We cut large packaging panels into quarters and move the quarters between tools by hoist, conveyor and hand.
We need a sealed front-opening pod (FOUP) that keeps them clean, dry and in place.

1. Volume: 3,000 pods a year. The maker moulds plastics and rubber. Its tools can have slides, but no collapsing cores.
2. Load: 13 glass panels, 300 x 300 x 1 mm, 225 g each, level, at 20 mm pitch, the lowest underside 44 mm above the port's datum plane. Touch them only within 10 mm of their edges.
3. Robot: it lifts a panel 5 mm before drawing it out, and may set it down 2 mm off to either side. The panel must come to rest within 1 mm of centre.
4. Transport: panels must not shift when the hoist brakes at 0.5 g, fore or aft.
5. Port base (SEMI E57): three round-ended pins, 12 mm across and 13 high, two 80 mm ahead of centre and 115 to each side, one 120 behind.
6. Port door (SEMI E62): 365 x 307 mm, face 166 mm ahead of centre, middle 166.5 above the datum plane. Two T keys, heads 13 x 4 mm, 129 mm to each side, turn 90 degrees with at most 1.7 N m. The port may offer the door 2 mm off; it then holds it home while locking. The door must not lock upside down.
7. Lifting: by a SEMI E47.1 top flange, or by two handles with 25 mm behind them for gloved fingers. Either way, carry twice the loaded weight.
8. Limits: 400 mm deep, 460 wide, 380 high; 5.5 kg empty. It also stands on shelves and conveyors by its two side edges.
9. Purge: 10 l/min of nitrogen at 5 kPa must sweep every space between panels. Nozzles meet 18 mm flat faces: inlets 166 mm behind centre and 85 aside, outlets 110 ahead and 138 aside. Ports open at 0.5 to 1 kPa and shut themselves.
10. Care: panels must drain their charge to the port's pins. Pods are washed in deionised water and dried at 70 °C. Parts that wear must be replaceable.

## Design

**What the pod must carry and resist**

- Weight: thirteen panels add 2.9 kg. With 4.9 kg for the pod this makes 7.8 kg, or 77 N. Twice that is 153 N; I take 180 N on the flange and 90 N on each handle.
- Door: I hold each panel with nearly 3 N, which is 38 N in all. The outlets should keep the inside near 1 kPa, a fifth of the inlets' 5; the purge test must confirm it. On 0.365 x 0.307 m this adds 112 N. The four latches share 150 N, about 37 N each, with the gasket's push on top.
- Braking: 0.225 kg at 0.5 g pushes a panel forward with 1.1 N.

**1. Level shelves that can leave a mould**

The shell's core must leave through the door opening. Shelves moulded with the shell would need draft along that way: 0.5 degree over 280 mm makes a ledge fall 2.4 mm from end to end. The centring slopes near the front would also trap the core, and we have no collapsing cores. So each side gets a separate comb of 13 ledges, moulded sideways and slid onto four dowels of the shell. The upper holes are slots, so that the comb can grow in a hot wash.

A ledge reaches 7.2 mm under the panel. Slopes of about 60 degrees start 0.75 mm outside the panel's edges and bring a misplaced panel back. The rear stops leave 7 mm above the ledge, so a 1 mm panel can rise 6. The combs are PEEK ESD, because glass edges rub on them.

**2. A shell that keeps the door opening true**

The shell is PC ESD, with 4 mm walls. PC shrinks about 0.6%, or 2.2 mm over the 365 mm opening. Polypropylene shrinks about 1.5%, or 5.5 mm, and the scatter in that would eat into a door gap of 1 mm.

Round the opening runs a frame of 386 x 330 mm and 27.5 mm deep: two flanges with cross ribs between them, stiff without thick walls. Its chamfered mouth and 2 degree taper catch a door 3 mm off. Four pads, two below and one at each side, then cut the gap there to 0.4 mm over the last of the way.

**3. A seal that light latches can hold**

A solid rubber cord needs at least 1 N per mm of length. Over 1.3 m that is 1,300 N, or 325 N on each latch, for months on end. I use an FKM lip that bends instead. It stands 4.9 mm free in a 3.5 mm gap; latch play of 0.2 mm still leaves 1.2 mm of squeeze. Under purge the rim also bows between the latches; that has to be worked out, and the rim stiffened if it uses up the squeeze.

**4. Ninety degrees of key into 8.5 mm of latch**

A rack and pinion would need a pitch radius of 8.5 / 1.57 = 5.4 mm, too small to surround a key head 13 mm long. It would also let a push on the latch turn the key back. A cam disc of 33 mm radius with two eccentric slots fits. Its slots end at dead centre when locked.

The slots' greatest lever is 7.6 mm. Allowing 40 N an arm, a key needs 2 x 40 x 7.6 = 0.61 N m, plus an estimated 0.5 at most to pass the detents. Cams are PEEK and arms acetal, two unlike plastics that run dry.

The arms' tips stand 7.5 mm out of the door. Ramps on them can draw it in by up to 2.9 mm. The key slots in the cover are upright: a key enters and leaves only when the door is locked, and when turned level its head hooks behind the cover and carries the door.

**5. Holding the panels from the door**

The retainer is a PEEK ESD spine on the door, with a pair of spring leaves for each panel. Each leaf is bent 4.5 mm. Short, stiff leaves would lose their force as the door bows, so these reach 48 mm to each side. Nine cross ribs stiffen the door between the panels. Upside down, these ribs meet the shell's stops and leave the door 5.7 mm out, where it cannot lock.

**6. One plate for pins, rails and ports**

Grooves moulded into the shell's floor would scrap the shell when they wear, and the purge ports would need their own fixings. A separate PC ESD plate carries three radial 90 degree grooves and two side rails, and traps the port cartridges. The rails stay 1 mm above the datum plane, so on a port the pins carry the pod and the rails do not. A round and a long collar place the plate on two of the shell's screw bosses, 200 mm apart.

**7. Gas into every space**

Gas let in at the floor would rise along the ends and leave the air between panels still. Over each inlet stands a tube with 14 jets of 1.5 mm, one for each space. The jets' total area is 25 mm² against a bore of 64 mm², so they blow nearly alike.

Each of the four ports is a rubber grommet with a check valve and a filter in it. The spring presses with 0.04 N on a seat of 8.4 mm: 0.04 N / 55 mm² = 0.7 kPa. Outlets use the same valve turned over, with a coarse filter.

**8. Two ways to lift**

The flange stands on a ribbed neck 95 mm square. If all 180 N hangs on one side, 13.5 mm out from the neck, the 3.2 mm deck sees 180 x 13.5 / (95 x 3.2² / 6) = 15 MPa.

Grips moulded with the shell would trap the side slides, so the handles are separate. The upper foot of each sits under its boss, and lifting presses it home instead of pulling its screw.

**Making, at 3,000 a year**

- Shell: injection moulding, with four slides and two blades for the upper latch pockets. Draft is 0.5 degree inside.
- Combs, plate, handles, door chassis and cover, cams, arms, retainer and valve parts: injection moulding. Ribs and windows follow the pull; the door's rim is cored from outside, which also drains it.
- Gasket, grommets and diffuser caps: compression-moulded FKM, parted away from the sealing bands.
- Diffusers: sawn from PC ESD tube and drilled in a jig.
- Valve seals: cut from smooth FKM sheet. Valve springs: coiled from stainless wire.
- Bought: filter discs, 12 plate screws and 6 handle screws. All screw holes are outside the clean space.

**Assembly**

1. Push the diffuser caps onto their pegs in the shell, then the diffusers up through the inlets.
2. Slide in the combs until they snap.
3. Screw on the handles from within their hollow bosses.
4. Build the valves, weld their caps, press them into the grommets with their filters, and push the four cartridges into the floor.
5. Screw on the bottom plate.
6. Lay arms and cams in the door chassis, snap on the cover, press in the gasket and clip on the retainer.
7. Load panels, put in the door unlocked, and turn the keys.

**Check against the brief**

1. Tools without collapsing cores: met.
2. Thirteen panels at 20 mm, the lowest at 44: met. Contact within 10 mm of the edge: met, 8 at worst.
3. Lift of 5 mm: met, 6. Rest within 1 mm: not yet shown. 0.75 aside and 0.5 back make 0.9 as drawn, and the scatter of combs and panels has to be added; if the sum passes 1, the slopes and stops must move inward.
4. Braking at 0.5 g: to be tested. The middle panel should keep about 1.6 N under purge, latch play included, against 1.1 needed.
5. Port pins: met, two grooves 80 mm ahead and 115 aside, one 120 behind.
6. Door size and place: met, 365 x 307 mm, 166 ahead and 166.5 up. Door offered 2 mm off: met, 3. No locking upside down: met. Key torque: to be tested, about 1.1 N m worked out against 1.7.
7. Fit of the flange in a SEMI E47.1 gripper: to be tested. Finger room: met, 32 mm over the middle 90 mm of the grip. Twice the loaded weight on flange and handles: to be tested.
8. Size: met, 353.5 x 414.5 x 337 mm. Mass: met, 4.9 kg. Side edges to stand on: met, rails 380 mm across their outer edges.
9. Nozzle faces and places: met, 18 mm across, at 166/85 and 110/138. Opening pressure: met by calculation, 0.7 kPa. Springs shut the ports; how tightly they and the door seal is to be tested. Flow of 10 l/min and sweeping of every space: to be tested; they rest on filter ratings that the supplier must confirm.
10. Charge path and drying: to be tested. Replaceable wear parts: met for plate, combs, door and ports. The latch catches are part of the shell; if cycling wears them, they need inserts.

Weak spots:

- The door bows by an estimated 1.8 mm under purge, which costs the middle panels some holding force. If they shift in the braking test, its ribs must be deepened.
- The retainer pushes the door back 4.5 mm and the latch ramps recover only 2.9, so the door must be held home while it is locked, as the port does.
- Behind its ramp, an upper latch tip has only about 1.8 mm of flat on the frame, and 1.4 when the door has sunk onto its lower pads. This stays open until mould scatter is taken off; the tips may have to reach further.

design.py (build123d, millimetres) builds the pieces and their assembly, and ends with product, the parts list, where each made piece names the folder of its shop programs. Its other words: bodies: what moves as one, the first standing still; joins: how the copies of a body hold; joints: a tree, each at 0 in the pose drawn; after: joints that move first; holds_by: the pair that keeps a setting, or hand, or load; stops: copies that meet at the end of a range; followers: pushed along until they touch; springs: their two ends; order: each copy with the way it comes from, and how far; show: about six seconds of the product at work; comes_out: pulls right out; prop: only held or worked on; pushed: stays until it is moved on; bends: pressed aside as the other moves; limbs: a latch, tab or flap that bends as part of its piece; yearly: how many are made in a year; spec: the ratings, loads, sizes and flows of such a product. Part 1 of 2:

FILE: design.py
"""Front-opening pod for 13 square panels. The door faces -x; the origin lies on the coupling's axis, level with the conveyor rails."""
from functools import cache
from math import atan2, degrees, radians, tan

from build123d import *


DEPTH, WIDTH, HEIGHT = 353.5, 414.5, 337
DRAFT, FINE_DRAFT = 1.2, 0.5  # the fine one for fits and along the shell's core
SLOPE = tan(radians(FINE_DRAFT))
PLAY = 0.3
UP = (Align.CENTER, Align.CENTER, Align.MIN)
SIDES = (1, -1)
DATUM_Z = -1  # the plane at the feet of a port's pins: the rails stay clear of it

# Panels and their slots
PANEL, PANEL_T, SLOTS, PITCH, FIRST_SLOT = 300, 1, 13, 20, DATUM_Z + 44
SLOT_Z = [FIRST_SLOT + k * PITCH for k in range(SLOTS)]
SET_BACK, SIDE_PLAY, PICK_H = 0.5, 0.75, 7  # room for the robot behind, beside and above a panel's place
STOP_X = PANEL / 2 + SET_BACK
COMB_Y, COMB_Z, COMB_T, COMB_FLANGE = 155.8, (33, 296), 2.7, 2.5
UPRIGHTS = [(-144.5, -120), (-3, 27), (135, 153)]
SHELF_X, SHELF_W, SHELF_T, CENTRING_X, CENTRING_H = -128, 14, 2.3, (-124, 139), 4
DOWEL_R, DOWEL_Y, DOWEL_Z = 2.5, (164, 147.5), [SLOT_Z[k] + 14.5 for k in (1, 10)]  # y: on the seat, and on the back wall
TAB_X, TAB_Z, TAB_T = (-116.3, -110), 27.6, 1.4

# FOUP door, SEMI E62
FACE_X, DOOR_Z, DOOR_W, DOOR_H, DOOR_R = -166, DATUM_Z + 166.5, 365, 307, 19
FRONT = Plane((FACE_X, 0, DOOR_Z), x_dir=(0, 1, 0), z_dir=(1, 0, 0))
KEY_Y, KEY_SLOT, LEAD_IN = 129, (5.3, 14), 1.5
PIN_AT, PIN_HOLE, PIN_SLOT, PIN_DEEP = (70, 105), 9.2, 1.5, 11.4

# FOUP base, SEMI E57: 90 degree grooves for pins of 12
COUPLING = [(-80, 115), (-80, -115), (120, 0)]
GROOVES = [Location((x, y), degrees(atan2(y, x))) for x, y in COUPLING]
APEX_Z, GROOVE_IN, GROOVE_OUT = DATUM_Z + 14.5, 36, 12

# Shell
WALL, RIB = 4, 3
FRAME_W, FRAME_H, FRAME_R, FRAME_D, CHANNEL_DEEP, DOOR_GAP, DOOR_TAPER = 386, 330, 27, 27.5, 12, 1, 2
SEAT_D, OVERTRAVEL = 24.5, 0.3  # a port pushes the door so far past flush, onto its stops, and the latches then run free
PAD_GAP, DOOR_PADS = 0.4, [(s * 100, -DOOR_H / 2, -90) for s in SIDES] + [(s * DOOR_W / 2, 0, 90 - 90 * s) for s in SIDES]
SEAT_X, FRAME_X, REAR_X = FACE_X + SEAT_D, FACE_X + FRAME_D, FACE_X + DEPTH
SIDE_Y, FLOOR_Z, ROOF_Z, ROOF_R, FLOOR_R = 162.5, 23, 312, 10, 6  # at the seat; the draft draws them in toward the back
CORNER_X, BACK_X, BACK_R, LUG_X, DOME_R = 157, 175.5, 3.5, 186, 36
BACK = [(CORNER_X, 143), (BACK_X, 122), (BACK_X, 104), (LUG_X, 97), (LUG_X, 73), (BACK_X, 70)]
ROOF_RIBS, SIDE_RIBS, GUSSET_Z = (39, 100, 157.5), (50.5, 125), 147
LOW_RIB_Y, PIP_Y = 28, -148  # in the frame's top channel
FOOT_Z = 3
POCKET_W, CATCH_X = 22, FACE_X + 6  # pockets for the latch tips, and the face that they bear on
REED_Z, REED_PITCH, REED_W, REED_H, BAND_PITCH, BAND_ANGLE = (32, 294), 5, 2, 0.7, 4.5, 26
BAND = [(-116, 294), (-23, 104), (-42, 68), (-53, 32), (86, 32), (-25, 258), (-13, 294)]
FLOOR_RIBS, FLOOR_RIB_Z = [x for x in range(-63, 84, 16) if x not in (-15, 33)], 13  # two give way to the posts
FLOOR_RIB_ARCH = [(-150, 0), (150, 0), (130, 20), (-130, 20)]  # room for the plate's grooves

# Robot flange, SEMI E47.1
FLANGE, FLANGE_CORNER, FLANGE_Z, DECK_Z, FLANGE_RIM, NOTCH = 142, 12, 329.5, 332.5, 2.5, 5
NOTCHES = [(-1, 0, 30), (-1, 0, 0), (-1, 0, -50), (1, 0, 0), (1, 0, 50), (0, 1, 0), (0, -1, 0), (0, -1, -30)]  # edge, and place along it
NECK, CONE_R, CONE_DEEP, DRAIN_X, DRAIN = 95, 26, 17, 27, (21, 7)
HUMP, HUMPS = (7, 1.5, 4), [(-56, 0), (32, 57), (32, -57)]

# Handle: three feet, screwed to hollow bosses of the shell from within them
BOSS_Y, BOSS_R, BORE_R, HANDLE_Y = 170, 7, 5.2, 163.5
TOP_BOSS, TOP_BOSS_H, BRACE_X = (-82, 274), 29.5, 11  # bosses: x, and the height at which the handle meets them
FRONT_POST, REAR_POST, POST_Z = (-20, 47), (38, 68), 13
GRIP_Y = WIDTH / 2
GRIP = [  # z, front x, rear x, inner y, outer y
    (57, -27, 30, HANDLE_Y, 168), (72, -25, 30, 168, 173), (87, -21, 29, 176.5, 182), (102, -17, 27, 186.5, 192),
    (117, -14, 26, 196, 201), (132, -17, 24, 200.5, 206), (147, -23, 20, 199, 207), (162, -30, 14, 198, 207),
    (177, -37, 7, 198, 207), (192, -46, -2, 197, 206.5), (207, -58, -12, 195, 204), (222, -64, -22, 191.5, 197),
    (237, -69, -28, 190.5, 195.5), (252, -74, -32, 191, 196), (267, -80, -35, 193, 198)]
GRIP_COLUMNS, GRIP_POCKETS = 5, [(k + 0.08, k + 0.92) for k in range(5, 10)]  # from row, to row
GRIP_DIMPLES = [(10.1 + k * 0.45, 10.4 + k * 0.45) for k in range(5)]
FORK = [(-35, 50), (-35, 58.5), (-1, 58.5), (21, 75), (24, 75), (26, 58.5), (35, 58.5), (35, 50)]  # the arch between the lower feet
REST, REST_Y = Plane((-85.5, -HANDLE_Y, 245)).rotated((1, -16, 0)), 191  # the top of the thumb rest, and where it is widest
PAD_T, PAD = 3.6, [(-85, 244), (-45, 255.5), (-38, 263), (-66, 292), (-73.5, 292), (-73.5, 273.5), (-90.5, 273.5), (-90.5, 292), (-94, 292), (-94, 260)]

# Bottom plate
PLATE = [(-128, 190), (82, 190), (130, 158), (148, 124), (184, 106)]
PLATE_Z, PLATE_T, RAIL_H, RAIL_W, RAIL_NOTCH = 8, 3, 9, 4, 6
WINDOWS = [
    [(-68, 139), (-38, 139), (-68, 172)], [(-64, 176), (-30, 139), (-22, 139), (-27, 176)], [(7, 158), (22, 145), (22, 176), (7, 176)],
    [(-9, 176), (2, 161), (2, 176)], [(80, 147), (98, 162), (84, 173)], [(90, 140), (124, 138), (105, 159)],
    [(-111, 158), (-98, 154), (-98, 169)], [(-99, 176), (-88, 162), (-84, 176)],
    [(-36, 130), (22, 130), (-20, 76)], [(30, 128), (46, 72), (-12, 72)], [(40, 132), (60, 132), (88, 76), (56, 72)],
    [(-18, 62), (40, 62), (-18, 8)], [(-8, 5), (50, 58), (50, 5)], [(60, 62), (104, 62), (60, 16)],
    [(-118, 96), (-80, 74), (-118, 56)], [(-100, 54), (-56, 63), (-30, 30), (-72, 32)], [(-118, 48), (-84, 28), (-84, 5), (-118, 5)]]
EAR = (33, 27)
PLATE_RIBS = [(-85, 121, 68), (-66, 64, 135.5)]  # from x, to x, y
PLATE_SCREWS = [(x, s * y) for x, y in ((-76, 147), (33, 148), (91, 122), (-72, 20), (128, 32), (160, 60)) for s in SIDES]
COLLARS = [(PLATE_SCREWS[6], 0), (PLATE_SCREWS[8], 1)]  # a round and a long one place the plate on two of the bosses
SENSOR_PADS = [(x, s * y) for x, y in ((128, 66), (-112, 110)) for s in SIDES]
INFO_HOLES = [(150, s * y) for y in (20, 42) for s in SIDES]  # for the user's coding plugs
HOLD_DOWN = (-48, 24, 26)  # x, length and width of the window that the port's clamp hooks

# Door, measured inward from its face
SKIN, RIM, LEDGE, RIM_D, ROOM_D, GROOVE = 2.5, 11.5, 1.2, 21, 12, (3, 8)
INNER_D, SEATS_D = ROOM_D + SKIN, 12.6  # the inner face; the floors of the seats for cams and pin bosses
COVER_INSET, RECESS = RIM - LEDGE + 0.2, (108, 264)
DOOR_RIBS, DOOR_RIB_D = [SLOT_Z[k] + 9 - DOOR_Z for k in (1, 2, 3, 4, 6, 7, 8, 9, 10)], 20.5  # between the panels; upside down, they meet the stops
STILE = 85  # an upright rib beside each cam
PIN_BOSS, PINS = PIN_HOLE + 3.5, [((-PIN_AT[0], PIN_AT[1]), 0), ((PIN_AT[0], -PIN_AT[1]), PIN_SLOT)]
LATCHES = [(u * KEY_Y, v * (DOOR_H / 2 - RIM), 90 * v) for u in SIDES for v in SIDES]
HOOKS = [(x, s * (DOOR_H / 2 - RIM), 90 * s) for x in (-95, 0, 95) for s in SIDES] + [(s * (DOOR_W / 2 - RIM), y, 90 - 90 * s) for y in (-105, 0, 105) for s in SIDES]
HOOK_W, HOOK_T, HOOK_D, BARB = 14, 1, 10.2, 0.45
CAM_R, CAM_D, HUB_R, CAM_PIN, LOCKED_R, KEY_TURN = 33, (2.8, 5.8), 9.5, 5, 25, 90
STROKE, REACH = 8.5, 7.5  # of the latch tips, and how far they stand out of the door when locked
LUG_AT, LUG_R = 20, 2.2
CAM_FLAT, FINGER_T, NOSE_AT, NOSE_R, NOSE_ANGLE = 22.5, 2.6, 34.7, 1.5, -16
DETENT, DETENT_LEADS = 2.2, (10.6, 6.9)  # the crests lie so many degrees before the open and the locked stop, more than the key's 6 of play
DETENT_POST = [(0, 0), (2, -8), (3.5, -8), (2.2, 0), (4.5, 6), (3, 6)]  # from its crest: a flank of 1 in 2 holds the lock, and a finger climbs 1 in 4 tip first
ARM_W, ARM_D, ARM_TIP, RAMP = 20, (6.1, 10.1), DOOR_H / 2 + REACH, (4.5, 2.9)
ARM_POCKET, ARM_POCKETS, HOLD_RAIL = (6, 22, 1.5), [(s * 4, y) for s in SIDES for y in range(52, 130, 24)], (42, 134)
SPINE_W, SPINE_D, LEAF_T, LEAF_W, LEAF_AT, PRELOAD = 16, 13, 1.5, 8, 48, 4.5
SCOOP = 5  # the notches' lower lips lift a thin panel that sags so far
CLIPS, CLIP_W, CLIP_T, CLIP_BARB = [SLOT_Z[k] + 10.5 - DOOR_Z for k in (0, 5, 11)], 5, 1.1, 0.35
PANEL_D = STOP_X - PANEL - FACE_X
LIP_H, FOOT_BEAD = 4.9, 0.35  # the gasket's free height, and its beads

# Purge ports
INLETS, OUTLETS = [(166, 85), (166, -85)], [(-110, 138), (-110, -138)]
SOCKET_R, SOCKET_Z, NOZZLE_R, NOZZLE_Z, BEAD = 11.5, (9, FLOOR_Z), 9, DATUM_Z + 1.5, 0.5
VALVE_R, VALVE_H, VALVE_WALL, VALVE_Z, LIFT = 8, 17, 2, 5, 2
DISH, NIP = 0.6, 0.4  # room for the gas to spread over a filter; how far the grommet presses the valve on the filter's rim
POPPET_T, STEM_R, SPIGOT, BUTTON_R = 1.65, 1.3, 3, 2.3
CREST_R, CREST_Z, SEAL_R, SEAL_HOLE, SEAL_T, SEAL_DROP = 4.2, 2.8, 4.9, 3, 0.4, 1.1
POPPET_Z = CREST_Z + SEAL_DROP - 0.1  # the spring's 0.04 N bends the seal's free rim by that tenth on the seat's crest
SPRING_D, SPRING_WIRE, SPRING_FREE = 3.4, 0.2, 11.6
SPRING_Z = POPPET_Z + POPPET_T
SPRING_L = VALVE_H - VALVE_WALL - SPRING_Z
TUBE_D, TUBE_WALL, TUBE_Z, CAP_Z, CAP_H = 12, 1.5, (24.5, 301), 298, 10  # a diffuser stands over each inlet, in a lug of the back
JET_D, JETS = 1.5, [FIRST_SLOT - 7] + [z + 7 for z in SLOT_Z]

PLATE_SCREW, HANDLE_SCREW = (4.2, 19), (3.5, 13)
PLATE_BOSS_R = PLATE_SCREW[0] + 0.1  # at its end
PILOT = 0.43  # pilot radius over screw diameter


def drafted(sketch, plane, depth, angle=DRAFT, mode=Mode.ADD):
    """Raises a sketch from the plane, narrowing by the draft."""
    prisms = [Solid.extrude(face, (0, 0, depth)) for face in sketch.faces()]
    add([plane * prism.draft(prism.faces().sort_by(Axis.Z)[1:-1], Plane.XY, angle) for prism in prisms], mode=mode)


def block(plane, width, height, depth, radius=0, angle=DRAFT, at=((0, 0),), mode=Mode.ADD):
    """Drafted rectangular pads, ribs or pockets."""
    with BuildSketch() as base:
        with Locations(*at):
            RectangleRounded(width, height, radius) if radius else Rectangle(width, height)
    drafted(base.sketch, plane, depth, angle, mode)


def peg(plane, radius, depth, at=((0, 0),), mode=Mode.ADD, angle=DRAFT):
    """Drafted round bosses or holes."""
    add([plane * Pos(*place) * Solid.make_cone(radius, radius - depth * tan(radians(angle)), depth) for place in at], mode=mode)


def oblong(plane, across, length, depth, angle=DRAFT, mode=Mode.ADD):
    """A drafted round boss or hole, drawn out along x by length."""
    with BuildSketch(mode=Mode.PRIVATE) as shape:
        SlotOverall(across + length, across) if length else Circle(across / 2)
    drafted(shape.sketch, plane, depth, angle, mode)


def above(z):
    return Plane.XY.offset(z)


def below(z):
    """Looks down, so that y runs the other way."""
    return Plane((0, 0, z), x_dir=(1, 0, 0), z_dir=(0, 0, -1))


def outline(points, radius=0):
    """A closed outline, with its corners rounded."""
    with BuildSketch() as shape:
        with BuildLine():
            FilletPolyline(*points, radius=radius, close=True) if radius else Polyline(*points, close=True)
        make_face()
    return shape.sketch


def both_halves(points):
    return points + [(x, -y) for x, y in reversed(points) if y]


def side_y(x):
    return SIDE_Y - (x - SEAT_X) * SLOPE


def roof_z(x):
    return ROOF_Z - (x - SEAT_X) * SLOPE


def floor_z(x):
    return FLOOR_Z + (x - SEAT_X) * SLOPE


def boss_outline(x, root, r=BOSS_R):
    """A pair of round bosses, each with a web to its wall."""
    with BuildSketch() as shape:
        with BuildLine():
            Polyline((x - r, BOSS_Y), (x - r - 0.3, root), (x + r + 0.3, root), (x + r, BOSS_Y))
            ThreePointArc((x + r, BOSS_Y), (x, BOSS_Y + r), (x - r, BOSS_Y))
        make_face()
        mirror(about=Plane.XZ)
    return shape.sketch


@cache
def tub(inset):
    """The box behind the frame, so far inside its outer skin."""
    with BuildPart() as box:
        for x in (SEAT_X, REAR_X + 1):
            y, low, high = side_y(x) - inset, floor_z(x) + inset, roof_z(x) - inset
            with BuildSketch(Plane.YZ.offset(x)) as section:  # the roof falls to both sides, for the slides under the flange
                Polygon((-y, low), (y, low), (y, high), (0, high + y * SLOPE), (-y, high), align=None)
                fillet(section.vertices().group_by(Axis.Y)[1], ROOF_R - inset)
                fillet(section.vertices().group_by(Axis.Y)[0], FLOOR_R - inset)
        loft(ruled=True)
        with BuildSketch() as plan:
            add(outline(both_halves([(FACE_X, FRAME_W / 2), (CORNER_X, FRAME_W / 2), *BACK])))
            if inset:
                offset(amount=-inset)
            else:
                fillet(plan.vertices(), BACK_R + 1.5)
        extrude(amount=HEIGHT, dir=(0, 0, 1), mode=Mode.INTERSECT)
        if not inset:
            fillet(box.edges(Select.NEW), BACK_R)
        peg(FRONT.offset(BACK_X - inset - FACE_X), DOME_R - 0.4 * inset, REAR_X - BACK_X, angle=45)  # a dome for the sprue
    return box.part


def frame():
    """Two flanges with cross ribs between them, round the door's recess."""
    middle, channel = (FACE_X + RIB + SEAT_X) / 2, SEAT_D - RIB
    with BuildPart() as ring:
        with BuildSketch(FRONT):
            RectangleRounded(FRAME_W, FRAME_H, FRAME_R)
        extrude(amount=FRAME_D)
        with BuildSketch(above(FOOT_Z)):  # the rear flange ends in square feet
            add(outline([(SEAT_X - 1, FRAME_W / 2), (FRAME_X - 0.1, FRAME_W / 2), (FRAME_X + 0.4, ROOF_RIBS[-1]), (SEAT_X - 1, ROOF_RIBS[-1])]))
            mirror(about=Plane.XZ)
        extrude(amount=FRAME_R)
        with BuildSketch(above(FOOT_Z)):  # and their soles
            with Locations((FACE_X + FRAME_D / 2, 0)):
                RectangleRounded(FRAME_D - RIB, FRAME_W - 1, 10)
        extrude(amount=RIB + 0.8)
        for depth, inset in ((FRAME_D, 0), (FRAME_D + 0.7, 32)):  # draft on the back
            with BuildSketch(FRONT.offset(depth)):
                RectangleRounded(FRAME_W - 2 * inset, FRAME_H - 2 * inset, FRAME_R)
        loft(ruled=True)
        with Locations((FACE_X + RIB, 0, FOOT_Z)):
            Box(FRAME_D, FRAME_W, FOOT_Z, align=(Align.MIN, Align.CENTER, Align.MAX), mode=Mode.SUBTRACT)
        across = sorted(s * y for y in ROOF_RIBS for s in SIDES)
        for a, b in zip(across, across[1:]):
            for plane in (below(DOOR_Z + FRAME_H / 2), above(DOOR_Z - FRAME_H / 2)):
                block(plane, channel, b - a - RIB, CHANNEL_DEEP, at=[(middle, (a + b) / 2)], mode=Mode.SUBTRACT)
        upward = [FOOT_Z + RIB / 2, *sorted(DOOR_Z + s * z for z in SIDE_RIBS for s in SIDES), HEIGHT]
        for a, b in zip(upward, upward[1:]):
            for s in SIDES:
                side = Plane((middle, s * FRAME_W / 2, (a + b) / 2), x_dir=(1, 0, 0), z_dir=(0, -s, 0))
                block(side, channel, b - a - RIB, (FRAME_W - RIB) / 2 - ROOF_RIBS[-1], mode=Mode.SUBTRACT)
        grown = DOOR_GAP + RIB
        block(FRONT, DOOR_W + 2 * grown, DOOR_H + 2 * grown, FRAME_D, DOOR_R + grown, DOOR_TAPER)
        block(above(DOOR_Z + DOOR_H / 2), channel + 2, POCKET_W + 5, REACH + 3, at=[(middle, s * KEY_Y) for s in SIDES])  # roofs of the latch pockets
        lintel = above(DOOR_Z + DOOR_H / 2 + RIB)
        block(lintel, channel - 8, 2, RIB, at=[(middle, LOW_RIB_Y)])
        peg(lintel, 2.5, 2 * RIB, [(middle, PIP_Y)], angle=10)
        with BuildSketch(above(GUSSET_Z)):
            for s in SIDES:
                add(outline([(FACE_X + 2, s * DOOR_W / 2), (FACE_X + 2, s * (FRAME_W / 2 - 0.5)), (middle + 3, s * DOOR_W / 2)]))
        extrude(amount=2)
    return ring.part


def flange_outline(inset):
    with BuildSketch() as edge:
        Rectangle(FLANGE - 2 * inset, FLANGE - 2 * inset)
        chamfer(edge.vertices(), FLANGE_CORNER - 0.6 * inset)
        with Locations(*[(u * FLANGE / 2 or along, v * FLANGE / 2 or along) for u, v, along in NOTCHES]):
            RegularPolygon(NOTCH + 1.4 * inset, 4, mode=Mode.SUBTRACT)
    return edge.sketch


def drains():
    """Windows that let wash water out of the flange's well."""
    with BuildPart() as windows:
        for s in SIDES:
            side = Plane((0, s * NECK / 2, roof_z(0)), x_dir=(1, 0, 0), z_dir=(0, -s, 0))
            block(side, DRAIN[0], 2 * DRAIN[1], RIB + 0.5, at=[(-DRAIN_X, 0), (DRAIN_X, 0)])
    return windows.part


def robot_flange():
    with BuildPart() as flange:
        drafted(flange_outline(0), above(FLANGE_Z - 1), HEIGHT - FLANGE_Z + 1)
        with BuildSketch(Plane.YZ):
            add(outline([(-FLANGE, FLANGE_Z + FLANGE / 2 * SLOPE), (0, FLANGE_Z - FLANGE / 2 * SLOPE), (FLANGE, FLANGE_Z + FLANGE / 2 * SLOPE), (0, ROOF_Z)]))
        extrude(amount=FLANGE, both=True, mode=Mode.SUBTRACT)
        drafted(flange_outline(FLANGE_RIM), above(DECK_Z), HEIGHT - DECK_Z, -DRAFT, Mode.SUBTRACT)
        with Locations(*[(x, y, DECK_Z) for x, y in HUMPS]):
            Cone(*HUMP, align=UP)
        root = roof_z(0) - 2
        with BuildSketch(above(root)):
            add(outline([(s * (NECK / 2 + (NECK / 2 - abs(y)) * SLOPE), s * y) for s in SIDES for y in (-NECK / 2, 0, NECK / 2)]))
        extrude(amount=DECK_Z - root)
        block(below(DECK_Z), NECK - 2 * RIB, NECK - 2 * RIB, DECK_Z - root, mode=Mode.SUBTRACT)
        for angle in (0, 90):
            block(above(root).rotated((0, 0, angle)), NECK - RIB, RIB, DECK_Z - root)
        with BuildPart():  # the diagonal ribs fall toward the corners
            for angle in (45, 135):
                block(above(root).rotated((0, 0, angle)), (NECK - RIB) * 1.4, RIB, DECK_Z - root)
            with Locations(above(root)):
                Cone(NECK, CONE_R + RIB, DECK_Z - root, align=UP, mode=Mode.INTERSECT)
        with Locations(below(DECK_Z)):  # the hoist's centring cone
            Cone(CONE_R, CONE_R - CONE_DEEP, CONE_DEEP, align=UP, mode=Mode.SUBTRACT)
        peg(below(DECK_Z), CONE_R - CONE_DEEP - 1, DECK_Z - root, mode=Mode.SUBTRACT)
        add(drains(), mode=Mode.SUBTRACT)
    return flange.part


def reeding():
    """Fine ribs of the right-hand wall: level, and slanting in the band behind the handle."""
    (low, high), end = REED_Z, CORNER_X - BACK_R - 0.5
    with BuildSketch() as level:
        with Locations(((SEAT_X + 1 + end) / 2, (low + high) / 2)):
            with GridLocations(0, REED_PITCH, 1, (high - low) // REED_PITCH + 1):
                Rectangle(end - SEAT_X - 1, REED_W)
        add(outline(BAND), mode=Mode.SUBTRACT)
    with BuildSketch() as band:
        add(outline(BAND))
        offset(amount=-1.2, kind=Kind.INTERSECTION)
        with Locations(Location(BAND[1], BAND_ANGLE)):
            with GridLocations(BAND_PITCH, 0, 40, 1):
                Rectangle(REED_W, 2 * high, mode=Mode.INTERSECT)
    wall = Plane((0, 1 - side_y(0), 0), x_dir=(1, SLOPE, 0), z_dir=(SLOPE, -1, 0))
    return [wall * Solid.extrude(face, (0, 0, 1 + REED_H)) for face in level.faces() + band.faces() if face.area > 10]


def dowel_holes(length):
    """Through the flanges of the left comb, and so far outward. The upper ones are long, for the growth in a hot wash."""
    with BuildPart() as holes:
        for x, y, way in ((UPRIGHTS[0][0] + COMB_FLANGE, DOWEL_Y[0], -1), (STOP_X, DOWEL_Y[1], 1)):
            with BuildSketch(Plane.YZ.offset(x)):
                with Locations((y, DOWEL_Z[0])):
                    Circle(DOWEL_R + 0.07)
                with Locations((y, DOWEL_Z[1])):
                    SlotCenterToCenter(1, 2 * (DOWEL_R + 0.07), 90)
            extrude(amount=way * length)
    return holes.part


@cache
def make_left_shelf_comb():
    """Thirteen level ledges, each with two centring slopes and a notched rear stop. The comb slides onto four dowels of the shell, and a tab snaps into the outlet's mouth.
    Ledges that are level and parallel cannot leave the shell's core, so they are moulded apart"""
    back, (low, high), front, rear = Plane.XZ.offset(-COMB_Y), COMB_Z, UPRIGHTS[0][0], UPRIGHTS[-1][1]
    fall, middle, foot = (COMB_Y - PANEL / 2) * SLOPE, (low + high) / 2, PANEL / 2 + SIDE_PLAY
    with BuildPart() as level:
        block(back, STOP_X + 1 - SHELF_X, SHELF_T, SHELF_W - 1, angle=FINE_DRAFT, at=[((STOP_X + 1 + SHELF_X) / 2, fall - SHELF_T / 2)])
        drafted(outline([(STOP_X + x, PICK_H + z) for x, z in ((1, -0.3), (1, 2.6), (-4, 2.6), (-4, 1.2))]), back, SHELF_W - 1, FINE_DRAFT)
        for x in CENTRING_X:
            with BuildSketch(Plane.YZ.offset(x)):
                add(outline([(foot, -1), (COMB_Y - 1, -1), (COMB_Y - COMB_T, CENTRING_H), (foot, 0)]))
            extrude(amount=1.5, both=True)
    with BuildPart() as comb:
        for a, b in UPRIGHTS:
            block(back, b - a, high - low, COMB_T, angle=FINE_DRAFT, at=[((a + b) / 2, middle)])
        block(back, rear - STOP_X + fall, high - low, SHELF_W, angle=FINE_DRAFT, at=[((rear + STOP_X - fall) / 2, middle)])
        block(Plane((front + COMB_FLANGE / 2, COMB_Y, middle), x_dir=(1, 0, 0), z_dir=(0, 1, 0)), COMB_FLANGE, high - low, SHELF_W, angle=FINE_DRAFT)
        with Locations(*[(0, 0, z) for z in SLOT_Z]):
            add(level.part)
        a, b = TAB_X
        drafted(outline([(a - 10, TAB_Z), (b, TAB_Z), (b, low + 4), (a - 10, low + 4)]), back, COMB_T, FINE_DRAFT)
        block(back, b - a, TAB_T, COMB_Y - OUTLETS[0][1] + 2.5, angle=FINE_DRAFT, at=[((a + b) / 2, TAB_Z + TAB_T / 2)])
        with BuildSketch(Plane.XZ.offset(-OUTLETS[0][1])):
            add(outline([(a + x, TAB_Z + z) for x, z in ((0.2, 0.5), (0.2, -1), (1.5, -1), (5.5, 0.5))]))
        extrude(amount=2.5, both=True)
        add(dowel_holes(COMB_FLANGE), mode=Mode.SUBTRACT)
    return comb.part


def make_right_shelf_comb():
    return make_left_shelf_comb().mirror(Plane.XZ)


def upper_pockets():
    lintel = DOOR_Z + DOOR_H / 2 + DOOR_GAP
    behind = Plane((FRAME_X + 1, 0, lintel + REACH / 2 - 1), x_dir=(0, 1, 0), z_dir=(-1, 0, 0))
    with BuildPart() as pockets:  # they open to the back, outside the gasket; the catch's edge is broken to the ramp's slope
        block(behind, POCKET_W + 1, REACH + 2.4, FRAME_X + 1 - CATCH_X, at=[(s * KEY_Y, 0) for s in SIDES])
        for s in SIDES:
            with BuildSketch(Plane.XZ.offset(s * KEY_Y)):
                add(outline([(CATCH_X + x, lintel + z) for x, z in ((-0.6, -0.7), (0.4, -0.7), (0.4, 0.8))]))
            extrude(amount=POCKET_W / 2 - 0.1, both=True)
    return pockets.part


def lower_pockets():
    with BuildPart() as pockets:  # they drain downward
        block(above(FOOT_Z), 6.4, POCKET_W, 10, at=[(CATCH_X + 3, s * KEY_Y) for s in SIDES])
    return pockets.part


@cache
def make_shell():
    boss_x, top = TOP_BOSS[0], TOP_BOSS[1] + TOP_BOSS_H
    bosses = [(TOP_BOSS, below(top)), (FRONT_POST, above(POST_Z)), (REAR_POST, above(POST_Z))]
    with BuildPart() as braces:  # of the right-hand upper boss
        for s in SIDES:
            with BuildSketch(Plane.YZ.offset(boss_x + s * BRACE_X)):
                add(outline([(WALL - SIDE_Y, REED_Z[1]), (WALL - SIDE_Y, top + 4), (2 - BOSS_Y, top), (2 - BOSS_Y, REED_Z[1] + 0.3)]))
            extrude(amount=1, both=True)
        block(Plane.XZ.offset(SIDE_Y - 2), boss_x - BOSS_R - FRAME_X + 2, RIB, 8, at=[((boss_x - BOSS_R + FRAME_X) / 2, REED_Z[1])])
    with BuildPart() as pad:  # centres the door over the last of its way
        with BuildSketch(Plane.XZ):
            add(outline([(gap - d * tan(radians(DOOR_TAPER)), d) for gap, d in ((PAD_GAP, SEAT_D + 1), (PAD_GAP, 15), (2 * DOOR_GAP, 6), (2 * DOOR_GAP, SEAT_D + 1))]))
        extrude(amount=6, both=True)
    with BuildPart() as shell:
        add([tub(0), frame(), robot_flange(), braces.part, braces.part.mirror(Plane.XZ)])
        for (x, z), mouth in bosses:
            extrude(mouth * boss_outline(x, side_y(x) - WALL / 2), abs(z - mouth.origin.Z), dir=mouth.z_dir)
        for x in FLOOR_RIBS:
            with BuildPart() as rib:
                block(below(floor_z(x) + FLOOR_R), RIB, 2 * side_y(x) - 1, floor_z(x) + FLOOR_R - FLOOR_RIB_Z, at=[(x, 0)])
                chamfer(rib.edges().group_by(Axis.Z)[0].filter_by(Axis.X), 6)
                with BuildSketch(Plane.YZ.offset(x)):
                    add(outline(FLOOR_RIB_ARCH))
                extrude(amount=RIB, both=True, mode=Mode.SUBTRACT)
        floor = FLOOR_Z + WALL
        peg(above(PLATE_Z), PLATE_BOSS_R, floor - PLATE_Z, PLATE_SCREWS, angle=-DRAFT)
        peg(below(floor), SOCKET_R + RIB, floor - SOCKET_Z[0], INLETS + OUTLETS)
        add(tub(WALL), mode=Mode.SUBTRACT)
        block(FRONT, DOOR_W + 2 * DOOR_GAP, DOOR_H + 2 * DOOR_GAP, SEAT_D, DOOR_R + DOOR_GAP, DOOR_TAPER, mode=Mode.SUBTRACT)
        block(FRONT, *door_outline(-DOOR_GAP - LEAD_IN), 2 * LEAD_IN, DOOR_R + DOOR_GAP + LEAD_IN, 45, mode=Mode.SUBTRACT)
        add([FRONT * Location((x, y), angle) * pad.part for x, y, angle in DOOR_PADS])
        with BuildPart(mode=Mode.SUBTRACT):
            for x, y in INLETS + OUTLETS:  # sockets, each with a raised seat for its cartridge
                peg(above(SOCKET_Z[0]), SOCKET_R, floor_z(x) + 0.3 - SOCKET_Z[0], [(x, y)])
            peg(below(floor), VALVE_R + 1.5, floor - SOCKET_Z[1], INLETS + OUTLETS, Mode.SUBTRACT)
            peg(above(FLOOR_Z - 1), VALVE_R - 1, 2 * WALL + 1, OUTLETS)
            peg(above(FLOOR_Z - 1), VALVE_R - 1, 2, INLETS)
            peg(above(FLOOR_Z), TUBE_D / 2 + 0.16, 2 * WALL, INLETS, angle=FINE_DRAFT)
            for x, y in PLATE_SCREWS:
                peg(above(PLATE_Z), PILOT * PLATE_SCREW[0], floor_z(x) + 1.2 - PLATE_Z, [(x, y)], angle=FINE_DRAFT)
            add([upper_pockets(), lower_pockets()])
        for x, y, heights, radius, length in (  # dowels for the combs, the front ones also the door's stops; pegs for the diffusers' caps
                (SEAT_X, DOWEL_Y[0], DOWEL_Z, DOWEL_R, SEAT_D - INNER_D - OVERTRAVEL), (CORNER_X - WALL, DOWEL_Y[1], DOWEL_Z, DOWEL_R, 4), (LUG_X - WALL, INLETS[0][1], [CAP_Z], 2, 7)):
            with BuildPart() as dowels:
                peg(Plane((x, 0, 0), x_dir=(0, -1, 0), z_dir=(-1, 0, 0)), radius, length, [(s * y, z) for s in SIDES for z in heights], angle=FINE_DRAFT)
                chamfer(dowels.edges().group_by(Axis.X)[0], 0.5)
        reeds = reeding()
        add(reeds + [reed.mirror(Plane.XZ) for reed in reeds])
        for (x, z), mouth in bosses:  # hollow as far as the screws' heads
            length = abs(z - mouth.origin.Z) - RIB
            drafted(boss_outline(x, side_y(x) + 0.2, BORE_R), mouth, length, mode=Mode.SUBTRACT)
            peg(mouth.offset(length), 2, RIB, [(x, s * BOSS_Y) for s in SIDES], Mode.SUBTRACT)
    return shell.part


@cache
def strap():
    """The handle's flowing body: flat toward the wall, rounded toward the hand."""
    with BuildPart() as body:
        for z, x0, x1, inner, outer in GRIP:
            lean = (outer - inner) * 0.12
            with BuildSketch(above(z)) as section:
                Polygon((x0, -inner), (x0 + lean, -outer), (x1 - lean, -outer), (x1, -inner), align=None)
                fillet(section.vertices().group_by(Axis.Y)[0], 3)
        loft()
    return body.part


def on_grip(row, across):
    """A place (x, z) on the grip, by row and by share of its width."""
    k, part = int(row), row % 1
    z, x0, x1 = (a + (b - a) * part for a, b in zip(GRIP[k][:3], GRIP[k + 1][:3]))
    return x0 + 3 + (x1 - x0 - 6) * across, z


def foot(shank, nose):
    """A bullet-shaped foot that stands on one of the shell's bosses, with a flat back."""
    r = BOSS_R - 0.4
    with BuildPart() as bullet:
        with BuildSketch(Plane.XZ) as half:
            with BuildLine():
                Polyline((2, shank + nose), (0, shank + nose), (0, 0), (r, 0), (r, shank))
                TangentArc((r, shank), (2, shank + nose), tangent=(0, 1))
            make_face()
        revolve(axis=-Axis.Z, revolution_arc=180)
        with BuildSketch(mode=Mode.PRIVATE) as whole:
            add(half.sketch_local)
            mirror(about=Plane.YZ)
        drafted(whole.sketch, Plane.XZ.rotated((0, 0, 180)), BOSS_Y - HANDLE_Y, -DRAFT)
        split(bisect_by=Plane.XY)
    return bullet.part


def foot_cores():
    with BuildPart() as cores:  # the lower feet are hollowed from the wall's side
        for (x, z), width, length, depth in ((FRONT_POST, 5, 8, 6), (REAR_POST, 6, 15, 8)):
            block(Plane.XZ.offset(HANDLE_Y - 1), width, length, depth + 1, 2, at=[(x, z + 12.5 + length / 2)])
    return cores.part


@cache
def make_right_handle():
    widest, tip = HANDLE_Y - REST_Y, HANDLE_Y - GRIP_Y
    with BuildPart() as thumb_rest:
        with BuildSketch(REST):
            add(outline([(0, 9), (-1.5, widest), (0, tip), (44, tip), (55, widest - 8), (58, widest + 1), (47, widest + 10), (42, 9)], 5))
        extrude(amount=5, both=True)
        with BuildSketch(Plane(REST.origin, x_dir=REST.y_dir, z_dir=REST.x_dir)):
            add(outline([(-0.1, 0), (tip - 1, 0), (tip - 1, -2.8), (widest, -3.8), (-0.1, -3.6)]))
        extrude(amount=70, both=True, mode=Mode.INTERSECT)
    with BuildPart() as handle:
        add(strap())
        split(bisect_by=REST.offset(-1), keep=Keep.BOTTOM)
        inward = Plane((0, -GRIP_Y - 1, 0), x_dir=(1, 0, 0), z_dir=(0, 1, 0))
        with BuildPart(mode=Mode.SUBTRACT):
            for a, b in GRIP_POCKETS + GRIP_DIMPLES:
                floor = max(GRIP[int(a)][3], GRIP[int(a) + 1][3]) + SKIN
                for column in range(GRIP_COLUMNS):
                    corners = [on_grip(row, (column + share) / GRIP_COLUMNS) for row, share in ((a, 0.13), (a, 0.87), (b, 0.87), (b, 0.13))]
                    drafted(outline([(x, -z) for x, z in corners]), inward, GRIP_Y + 1 - floor)
        drafted(outline([(x, -z) for x, z in FORK]), inward.offset(25), 25, 2, Mode.SUBTRACT)
        add(thumb_rest.part)
        drafted(outline(PAD), Plane.XZ.offset(HANDLE_Y), PAD_T)
        block(Plane.XZ.offset(HANDLE_Y), 7, 4, 7, at=[(REAR_POST[0] - BOSS_R - 1.5, REAR_POST[1] + 2.3)])  # ties the rear foot to the fork
        for (x, z), turn, shank, nose in ((TOP_BOSS, 180, 2, 13), (FRONT_POST, 0, 6, 17), (REAR_POST, 0, 20, 12)):
            with Locations(Location((x, -BOSS_Y, z), (0, turn, 0))):
                add(foot(shank, nose))
                add(Solid.make_cone(PILOT * HANDLE_SCREW[0], PILOT * HANDLE_SCREW[0] - 0.1, 11), mode=Mode.SUBTRACT)
        add(foot_cores(), mode=Mode.SUBTRACT)
    return handle.part


def make_left_handle():
    return make_right_handle().mirror(Plane.XZ)


def plate_outline(inset):
    rail = PLATE[0][1]
    with BuildSketch() as edge:
        add(outline(both_halves([PLATE[0], (-RAIL_NOTCH, rail), (0, rail - RAIL_NOTCH), (RAIL_NOTCH, rail), *PLATE[1:]])))
        fillet(edge.vertices().filter_by(lambda v: v.X > RAIL_NOTCH + 1), 30)
        if inset:
            offset(amount=-inset)
    return edge.sketch


def vee(wall):
    """A groove of the coupling along x, or its roof of that wall."""
    with BuildPart() as groove:
        block(Plane.XY, GROOVE_IN + GROOVE_OUT + 2 * wall, 2 * (APEX_Z - NOZZLE_Z + 1), 2 * APEX_Z, at=[((GROOVE_OUT - GROOVE_IN) / 2, 0)])
        with BuildSketch(Plane.YZ):
            RegularPolygon(APEX_Z + 1.85 * wall, 4)
        extrude(amount=2 * GROOVE_IN, both=True, mode=Mode.INTERSECT)
        split(bisect_by=above(NOZZLE_Z))
    return groove.part


@cache
def make_bottom_plate():
    under, rail = PLATE_Z - PLATE_T, PLATE[0][1]
    with BuildPart() as plate:
        drafted(plate_outline(0), Plane.XY, RAIL_H)
        drafted(plate_outline(RAIL_W), Plane.XY, under, mode=Mode.SUBTRACT)
        drafted(plate_outline(RAIL_W), below(RAIL_H), RAIL_H - PLATE_Z, mode=Mode.SUBTRACT)
        with BuildSketch(mode=Mode.PRIVATE) as ears:  # the rails run on under the frame
            with Locations(*[(PLATE[0][0], s * (rail - EAR[1] / 2 - 0.3)) for s in SIDES]):
                RectangleRounded(2 * EAR[0], EAR[1], 11)
            split(bisect_by=Plane.YZ.offset(PLATE[0][0] + 2), keep=Keep.BOTTOM)
        drafted(ears.sketch, Plane.XY, FOOT_Z - PLAY)
        for x0, x1, y in PLATE_RIBS:
            block(below(under), x1 - x0, 2.2, under - NOZZLE_Z, at=[((x0 + x1) / 2, s * y) for s in SIDES])
        with BuildSketch(mode=Mode.PRIVATE) as lattice:
            add([outline([(x, s * y) for x, y in window], 2.5) for window in WINDOWS for s in SIDES])
        drafted(lattice.sketch, below(PLATE_Z), PLATE_T, mode=Mode.SUBTRACT)
        block(below(PLATE_Z), *HOLD_DOWN[1:], PLATE_T, 3, at=[(HOLD_DOWN[0], 0)], mode=Mode.SUBTRACT)
        with Locations(*GROOVES):
            add(vee(PLATE_T))
            add(vee(0), mode=Mode.SUBTRACT)
        peg(below(under), 8, under - NOZZLE_Z, SENSOR_PADS)
        peg(below(PLATE_Z), 5, PLATE_T, SENSOR_PADS, Mode.SUBTRACT)
        peg(below(PLATE_Z), 5, PLATE_T, INFO_HOLES, Mode.SUBTRACT)
        for (x, y), length in COLLARS:
            oblong(Plane((x, y, PLATE_Z)), 2 * PLATE_BOSS_R + 4.5, length, PLATE_T)
            oblong(Plane((x, y, PLATE_Z)), 2 * PLATE_BOSS_R + 0.1, length, PLATE_T, -DRAFT, Mode.SUBTRACT)
        peg(below(PLATE_Z), PLATE_SCREW[0] / 2 + PLAY, PLATE_T, PLATE_SCREWS, Mode.SUBTRACT)
        peg(below(PLATE_Z), NOZZLE_R + PLAY, PLATE_T, INLETS + OUTLETS, Mode.SUBTRACT)
    return plate.part


def door_outline(inset):
    return DOOR_W - 2 * inset, DOOR_H - 2 * inset


def rim_windows():
    """Openings in the web of the door's rim for the latch tips and for the cover's hooks."""
    web = RIM - GROOVE[1] + 0.5
    with BuildPart() as windows:
        for places, width, height, depth in ((LATCHES, ARM_W + 1, ARM_D[1] - ARM_D[0] + 0.6, sum(ARM_D) / 2), (HOOKS, HOOK_W + 2, 2, HOOK_D + 0.8)):
            for x, y, angle in places:
                mouth = Location((x, y), angle) * Plane((web, 0, depth), x_dir=(0, 1, 0), z_dir=(-1, 0, 0)).location
                block(Plane(mouth), width, height, web + 0.2)
    return windows.part


def round_door(section):
    """A ring of that section (inset, depth) along the door's edge."""
    with BuildPart() as ring:
        with BuildSketch(mode=Mode.PRIVATE) as path:
            RectangleRounded(DOOR_W, DOOR_H, DOOR_R)
        with BuildSketch(Plane.XZ):
            add(outline([(DOOR_W / 2 - inset, z) for inset, z in section]))
        sweep(path=path.wire())
    return ring.part


def on_rim(x, y, angle):
    """Looks outward from the inner face of the rim's web; y is the depth."""
    return Plane(Location((x, y), angle) * Plane.YZ.location)


def rim_channel():
    """Cores the rim from outside, so that it drains. Ribs beside the windows tie its flanges."""
    with BuildPart() as channel:
        add(round_door([(-1, SKIN - 0.2), (GROOVE[1], SKIN + 0.2), (GROOVE[1], ROOM_D + 0.1), (-1, ROOM_D + 0.4)]))
        for place in LATCHES + HOOKS:
            block(on_rim(*place), 2.2, INNER_D, RIM - 0.7, at=[(s * (ARM_W / 2 + 2), INNER_D / 2) for s in SIDES], mode=Mode.SUBTRACT)
    return channel.part


@cache
def make_door_chassis():
    """x across, y up, z inward from the door's face, as for all pieces of the door."""
    keys, crest = [(s * KEY_Y, 0) for s in SIDES], NOSE_AT + NOSE_R - DETENT
    floor, room, rail = below(ROOM_D), ROOM_D - SKIN, ROOM_D - ARM_D[1] - 0.1
    with BuildPart() as clip:  # for the retainer's spine; its barb slopes both ways, and strips from the mould
        with BuildSketch(Plane.XZ):
            add(outline([(SPINE_W / 2 + x, z) for x, z in (
                (-0.5, 2 * SKIN), (CLIP_T + 0.1, 2 * SKIN), (CLIP_T, INNER_D + 1.8), (0.2, INNER_D + 1.8), (-CLIP_BARB, INNER_D + 0.6),
                (-CLIP_BARB, INNER_D + CLIP_BARB), (0.05, INNER_D - 0.05), (0.05, SPINE_D - 0.1), (-0.4, SPINE_D - 0.1))]))
        extrude(amount=CLIP_W / 2, both=True)
    with BuildPart() as beam:  # a cross rib of the inner face, notched for the spine
        block(above(INNER_D), DOOR_W - 2 * RIM + 2, 1.9, DOOR_RIB_D - INNER_D, angle=FINE_DRAFT)
        block(above(2 * SKIN), RECESS[0] + SKIN, 2.2, DOOR_RIB_D - 2 * SKIN, angle=FINE_DRAFT)
        block(above(SPINE_D), SPINE_W + 1, 4, RIM_D, angle=-10, mode=Mode.SUBTRACT)
    with BuildPart() as detent:  # its steep flank draws the cam on to the locked stop
        drafted(outline([(crest + x, y) for x, y in DETENT_POST]), floor, room, FINE_DRAFT)
    with BuildPart() as chassis:
        block(Plane.XY, DOOR_W, DOOR_H, RIM_D, DOOR_R, DOOR_TAPER)
        chamfer(chassis.edges().group_by(Axis.Z)[-1], 0.7)
        add(rim_channel(), mode=Mode.SUBTRACT)
        block(below(RIM_D), *door_outline(GROOVE[0]), RIM_D - INNER_D, DOOR_R - GROOVE[0], FINE_DRAFT, mode=Mode.SUBTRACT)
        block(above(INNER_D), *door_outline(GROOVE[1]), RIM_D - INNER_D, DOOR_R - GROOVE[1], FINE_DRAFT)
        block(Plane.XY, *door_outline(RIM - LEDGE), SKIN, DOOR_R - RIM + LEDGE, mode=Mode.SUBTRACT)
        block(Plane.XY, *door_outline(RIM), ROOM_D, DOOR_R - RIM, FINE_DRAFT, mode=Mode.SUBTRACT)
        block(below(RIM_D), *door_outline(RIM), RIM_D - INNER_D, DOOR_R - RIM, mode=Mode.SUBTRACT)
        block(floor, RECESS[0] + 2 * SKIN, RECESS[1] + 2 * SKIN, room, 8)
        block(below(INNER_D), *RECESS, room, 8 - SKIN, mode=Mode.SUBTRACT)
        block(above(2 * SKIN), 1.8, RECESS[1] + SKIN, SPINE_D - 2 * SKIN)  # backs the retainer's spine
        peg(above(2 * SKIN), 2, INNER_D + 1 - 2 * SKIN, [(0, CLIPS[1])], angle=FINE_DRAFT)  # and sets its height
        add([Pos(0, y) * beam.part for y in DOOR_RIBS] + [Location((0, y), turn) * clip.part for y in CLIPS for turn in (0, 180)])
        start, end, guide = CAM_R + 8, DOOR_H / 2 - RIM + 1, ARM_W / 2 + PLAY + 1
        lanes = [(x, s * (start + end) / 2) for x, _ in keys for s in SIDES]
        block(floor, 2, end - start, room, at=[(x + s * guide, y) for x, y in lanes for s in SIDES])  # guides of the arms
        block(floor, 2, end - start, rail, at=[(x + s * 5, y) for x, y in lanes for s in SIDES])  # their rails
        inner, outer = RECESS[0] / 2 + 1, DOOR_W / 2 - RIM + 1  # the ribs stop short of the cover, so that wash water runs down past them
        block(floor, 1.8, 2 * end, room - 0.8, angle=FINE_DRAFT, at=[(s * STILE, 0) for s in SIDES])
        for a, b, clear in ((inner, STILE, 0), (STILE, KEY_Y - guide, start), (KEY_Y + guide, outer, start)):
            block(floor, b - a, 1.8, room - 0.8, angle=FINE_DRAFT, at=[(s * (a + b) / 2, -y) for s in SIDES for y in DOOR_RIBS if abs(y) > clear])
        for (x, y), across, length in [(key, 2 * HUB_R + 0.1, 0) for key in keys] + [(at, PIN_BOSS - 0.25, 1.5 * length) for at, length in PINS]:
            oblong(below(ROOM_D).shift_origin((x, y, ROOM_D)), across + 4.5, length, rail)  # bearings of the cams; seats that place the cover by its pin bosses
            oblong(Plane((x, y, ROOM_D - rail)), across, length, SEATS_D - ROOM_D + rail, mode=Mode.SUBTRACT)
        lug = Vector(LUG_AT, 0).rotate(Axis.Z, KEY_TURN / 2 + degrees((2 * LUG_R + 0.05) / LUG_AT))
        stops = [(x + lug.X, s * lug.Y) for x, _ in keys for s in SIDES]
        peg(floor, LUG_R, ROOM_D - ARM_D[0], stops, angle=FINE_DRAFT)  # stops of the cams
        peg(floor, LUG_R + 1, rail, stops)  # their feet, for the key's full torque
        add([Location(key, turn + NOSE_ANGLE + s * (KEY_TURN / 2 - lead)) * detent.part for key in keys for turn in (0, 180) for s, lead in zip(SIDES, DETENT_LEADS)])
        add(rim_windows(), mode=Mode.SUBTRACT)
        for place in LATCHES:  # runners carry each tip right to the door's edge
            block(on_rim(*place), 3, 3, RIM - 0.7, angle=FINE_DRAFT, at=[(s * 7, ARM_D[1] + 1.55) for s in SIDES])
    return chassis.part


@cache
def make_door_cover():
    with BuildPart() as hook:
        with BuildSketch(Plane.XZ):
            add(outline([(-PLAY, SKIN), (-PLAY, HOOK_D), (BARB, HOOK_D), (BARB, HOOK_D + 0.5), (-PLAY - 0.1, HOOK_D + 1.7), (-PLAY - HOOK_T + 0.1, HOOK_D + 1.7), (-PLAY - HOOK_T - 0.1, SKIN)]))
        extrude(amount=HOOK_W / 2, both=True)
    with BuildPart() as cover:
        with BuildSketch():
            RectangleRounded(*door_outline(COVER_INSET), DOOR_R - COVER_INSET)
        extrude(amount=SKIN)
        with Locations(*[Location((x, y), angle) for x, y, angle in HOOKS]):
            add(hook.part)
        rails = [(u * KEY_Y + s * (ARM_W / 2 - 1.3), v * sum(HOLD_RAIL) / 2) for u in SIDES for v in SIDES for s in SIDES]
        block(above(SKIN), 1.4, HOLD_RAIL[1] - HOLD_RAIL[0], ARM_D[0] - SKIN - 0.2, at=rails)  # hold the arms down
        for (x, y), length in PINS:  # blind hole and slot for the registration pins
            at = Plane((x, y, 0))
            oblong(at.offset(SKIN), PIN_BOSS, length, SEATS_D - 0.1 - SKIN)
            oblong(at, PIN_HOLE + 0.1, length, PIN_DEEP, FINE_DRAFT, Mode.SUBTRACT)
            oblong(at, PIN_HOLE + 2 * LEAD_IN + 1, length, LEAD_IN + 0.6, 45, Mode.SUBTRACT)
        keys = [(s * KEY_Y, 0) for s in SIDES]
        with BuildSketch():
            with Locations(*keys):
                Rectangle(*KEY_SLOT)
        extrude(amount=SKIN, mode=Mode.SUBTRACT)
        block(Plane.XY, KEY_SLOT[0] + 2 * LEAD_IN + 0.6, KEY_SLOT[1] + 2 * LEAD_IN + 0.6, LEAD_IN + 0.35, LEAD_IN + 0.5, 45, keys, Mode.SUBTRACT)  # funnels, right down to the slots
    return cover.part


@cache
def make_cam():
    """Each slot is an eccentric arc, with its dead centre at the locked end. The rim runs on in two detent fingers."""
    locked = KEY_TURN / 2
    with BuildLine() as finger:
        CenterArc((0, 0), CAM_R - FINGER_T / 2, NOSE_ANGLE, 50 - NOSE_ANGLE)
    with BuildLine() as track:
        TangentArc((0, LOCKED_R), (LOCKED_R - STROKE, 0), tangent=(1, 0))
    with BuildPart() as cam:
        with BuildSketch(above(CAM_D[0])) as disc:
            Circle(CAM_R)
            Rectangle(2 * CAM_FLAT, 3 * CAM_R, mode=Mode.INTERSECT)
            for turn in (0, 180):
                SlotArc(finger.wire(), FINGER_T, rotation=turn)
            fillet(disc.vertices().filter_by(lambda v: abs(abs(v.X) - CAM_FLAT) < 0.01), 0.8)
            with PolarLocations(NOSE_AT - NOSE_R, 2, NOSE_ANGLE):
                SlotOverall(4 * NOSE_R, 2 * NOSE_R)
            for turn in (0, 180):
                SlotArc(track.wire(), CAM_PIN + 0.5, rotation=locked + turn, mode=Mode.SUBTRACT)
        extrude(amount=CAM_D[1] - CAM_D[0])
        back = SEATS_D - 0.1
        peg(above(CAM_D[1]), HUB_R, back - CAM_D[1])
        peg(above(CAM_D[1]), LUG_R, 3, [(LUG_AT, 0)], angle=FINE_DRAFT)  # runs between the stops
        with BuildSketch(mode=Mode.PRIVATE) as cores:
            Circle(HUB_R - 1.8)
            Rectangle(KEY_SLOT[0] + 4, 2 * HUB_R, -locked, mode=Mode.SUBTRACT)
        drafted(cores.sketch, below(back), back - CAM_D[1], mode=Mode.SUBTRACT)
        mouth = above(CAM_D[0]).rotated((0, 0, locked))
        block(mouth, KEY_SLOT[0] + 0.1, KEY_SLOT[1] + 0.2, back - CAM_D[0] - 1.2, angle=FINE_DRAFT, mode=Mode.SUBTRACT)  # socket for the SEMI E62 key
        block(mouth, KEY_SLOT[0] + 1.7, KEY_SLOT[1] + 1.7, 1, angle=45, mode=Mode.SUBTRACT)
    return cam.part


@cache
def make_latch_arm():
    front, back = ARM_D
    with BuildPart() as arm:
        drafted(outline([(s * x, y) for s in SIDES for x, y in ((4.5, LOCKED_R - 4.5), (ARM_W / 2, LOCKED_R + 20), (ARM_W / 2, ARM_TIP))[::s]], 1.5), above(front), back - front)
        block(above(front), *ARM_POCKET, 1, at=ARM_POCKETS, mode=Mode.SUBTRACT)
        with BuildSketch(Plane.YZ):  # the ramp that draws the door onto its gasket
            add(outline([(ARM_TIP - RAMP[0], front), (ARM_TIP, front), (ARM_TIP, front + RAMP[1])]))
        extrude(amount=ARM_W, both=True, mode=Mode.SUBTRACT)
        with Locations((0, LOCKED_R, front - 3)):
            Cylinder(CAM_PIN / 2, 3, align=UP)
        peg(below(back), CAM_PIN / 2 - 1, 3, [(0, -LOCKED_R)], Mode.SUBTRACT)
    return arm.part


@cache
def make_gasket():
    """A beaded foot in the door's groove, and a lip that the frame's shoulder bends back. It is drawn unbent"""
    a, b = GROOVE
    return round_door([(a + 0.5, -5.5), (a - FOOT_BEAD, -3.9), (a - FOOT_BEAD, -3.5), (a + 0.1, -3), (a + 0.1, 0), (a - 1.5, 0), (a - 1.5, 1.2), (a + 2.6, LIP_H), (a + 3.9, LIP_H), (a + 0.7, 1.5),
                       (b + 2, 1.5), (b + 2, 0), (b - 0.1, 0), (b - 0.1, -3), (b + FOOT_BEAD, -3.5), (b + FOOT_BEAD, -3.9), (b - 0.5, -5.5)])

@cache
def make_retainer():
    """A spine with a pair of leaves at each slot; a notch in each leaf takes the panel's edge. The leaves are drawn unbent"""
    levels = [z + PANEL_T / 2 - DOOR_Z for z in SLOT_Z]
    root = PANEL_D + PRELOAD
    with BuildPart() as notch:
        block(above(SPINE_D), 2.4, LEAF_W + SCOOP / 2, root + SCOOP - SPINE_D, at=[(0, -1.5)])
        with BuildSketch(Plane.YZ):
            add(outline([(-1, root), (1, root), (3, root + 2), (LEAF_W, root + 2), (LEAF_W, root + SCOOP), (-1 - SCOOP, root + SCOOP)]))
        extrude(amount=2, both=True, mode=Mode.SUBTRACT)
    with BuildPart() as retainer:
        with BuildSketch(above(SPINE_D)):
            with Locations((0, levels[SLOTS // 2])):
                RectangleRounded(SPINE_W, SLOTS * PITCH - 6, 2)
                with GridLocations(0, PITCH, 1, SLOTS):
                    RectangleRounded(2 * LEAF_AT + 6, LEAF_W, 1)
        extrude(amount=LEAF_T)
        with Locations(*[(s * LEAF_AT, y) for y in levels for s in SIDES]):
            add(notch.part)
        peg(below(INNER_D), 2.03, LEAF_T, [(0, -CLIPS[1])], Mode.SUBTRACT)
    return retainer.part


def turned(profile):
    """A round body from its half section (r, z)."""
    with BuildPart() as body:
        with BuildSketch(Plane.XZ):
            add(outline(profile))
        revolve(axis=Axis.Z)
    return body.part


def make_grommet():
    top, body, bead = SOCKET_Z[1], SOCKET_R - 0.2, SOCKET_R + 0.4
    return turned([(3, NOZZLE_Z), (NOZZLE_R, NOZZLE_Z), (NOZZLE_R, PLATE_Z), (body, PLATE_Z), (body, 12), (bead, 13), (bead, 15), (body, 16), (body, top),
                   (VALVE_R, top), (VALVE_R, 16), (VALVE_R - BEAD, 15), (VALVE_R - BEAD, 13), (VALVE_R, 12),
                   (VALVE_R, VALVE_Z + NIP), (VALVE_R - VALVE_WALL, VALVE_Z + NIP), (3, VALVE_Z - 1.5)])


def make_valve_body():
    bore, step = VALVE_R - VALVE_WALL, VALVE_H - VALVE_WALL
    return turned([(3, DISH), (bore + 0.4, DISH), (bore + 0.8, 0), (VALVE_R - 0.2, 0), (VALVE_R, VALVE_H),
                   (bore + 0.85, VALVE_H), (bore + 0.8, step), (bore + 0.15, step), (bore - 0.05, VALVE_WALL),
                   (CREST_R + 0.7, VALVE_WALL), (CREST_R + 0.15, CREST_Z), (CREST_R - 0.15, CREST_Z), (CREST_R - 0.7, VALVE_WALL), (3, VALVE_WALL)])


def make_valve_cap():
    with BuildPart() as cap:
        Cylinder(VALVE_R - VALVE_WALL + 0.8, VALVE_WALL - DISH, align=UP)  # as welded, without the rim that melts
        peg(below(0), STEM_R, SPIGOT)  # centres the spring and stops the poppet
        with PolarLocations(4.1, 5):
            Cylinder(1.5, VALVE_WALL, align=UP, mode=Mode.SUBTRACT)
    return cap.part
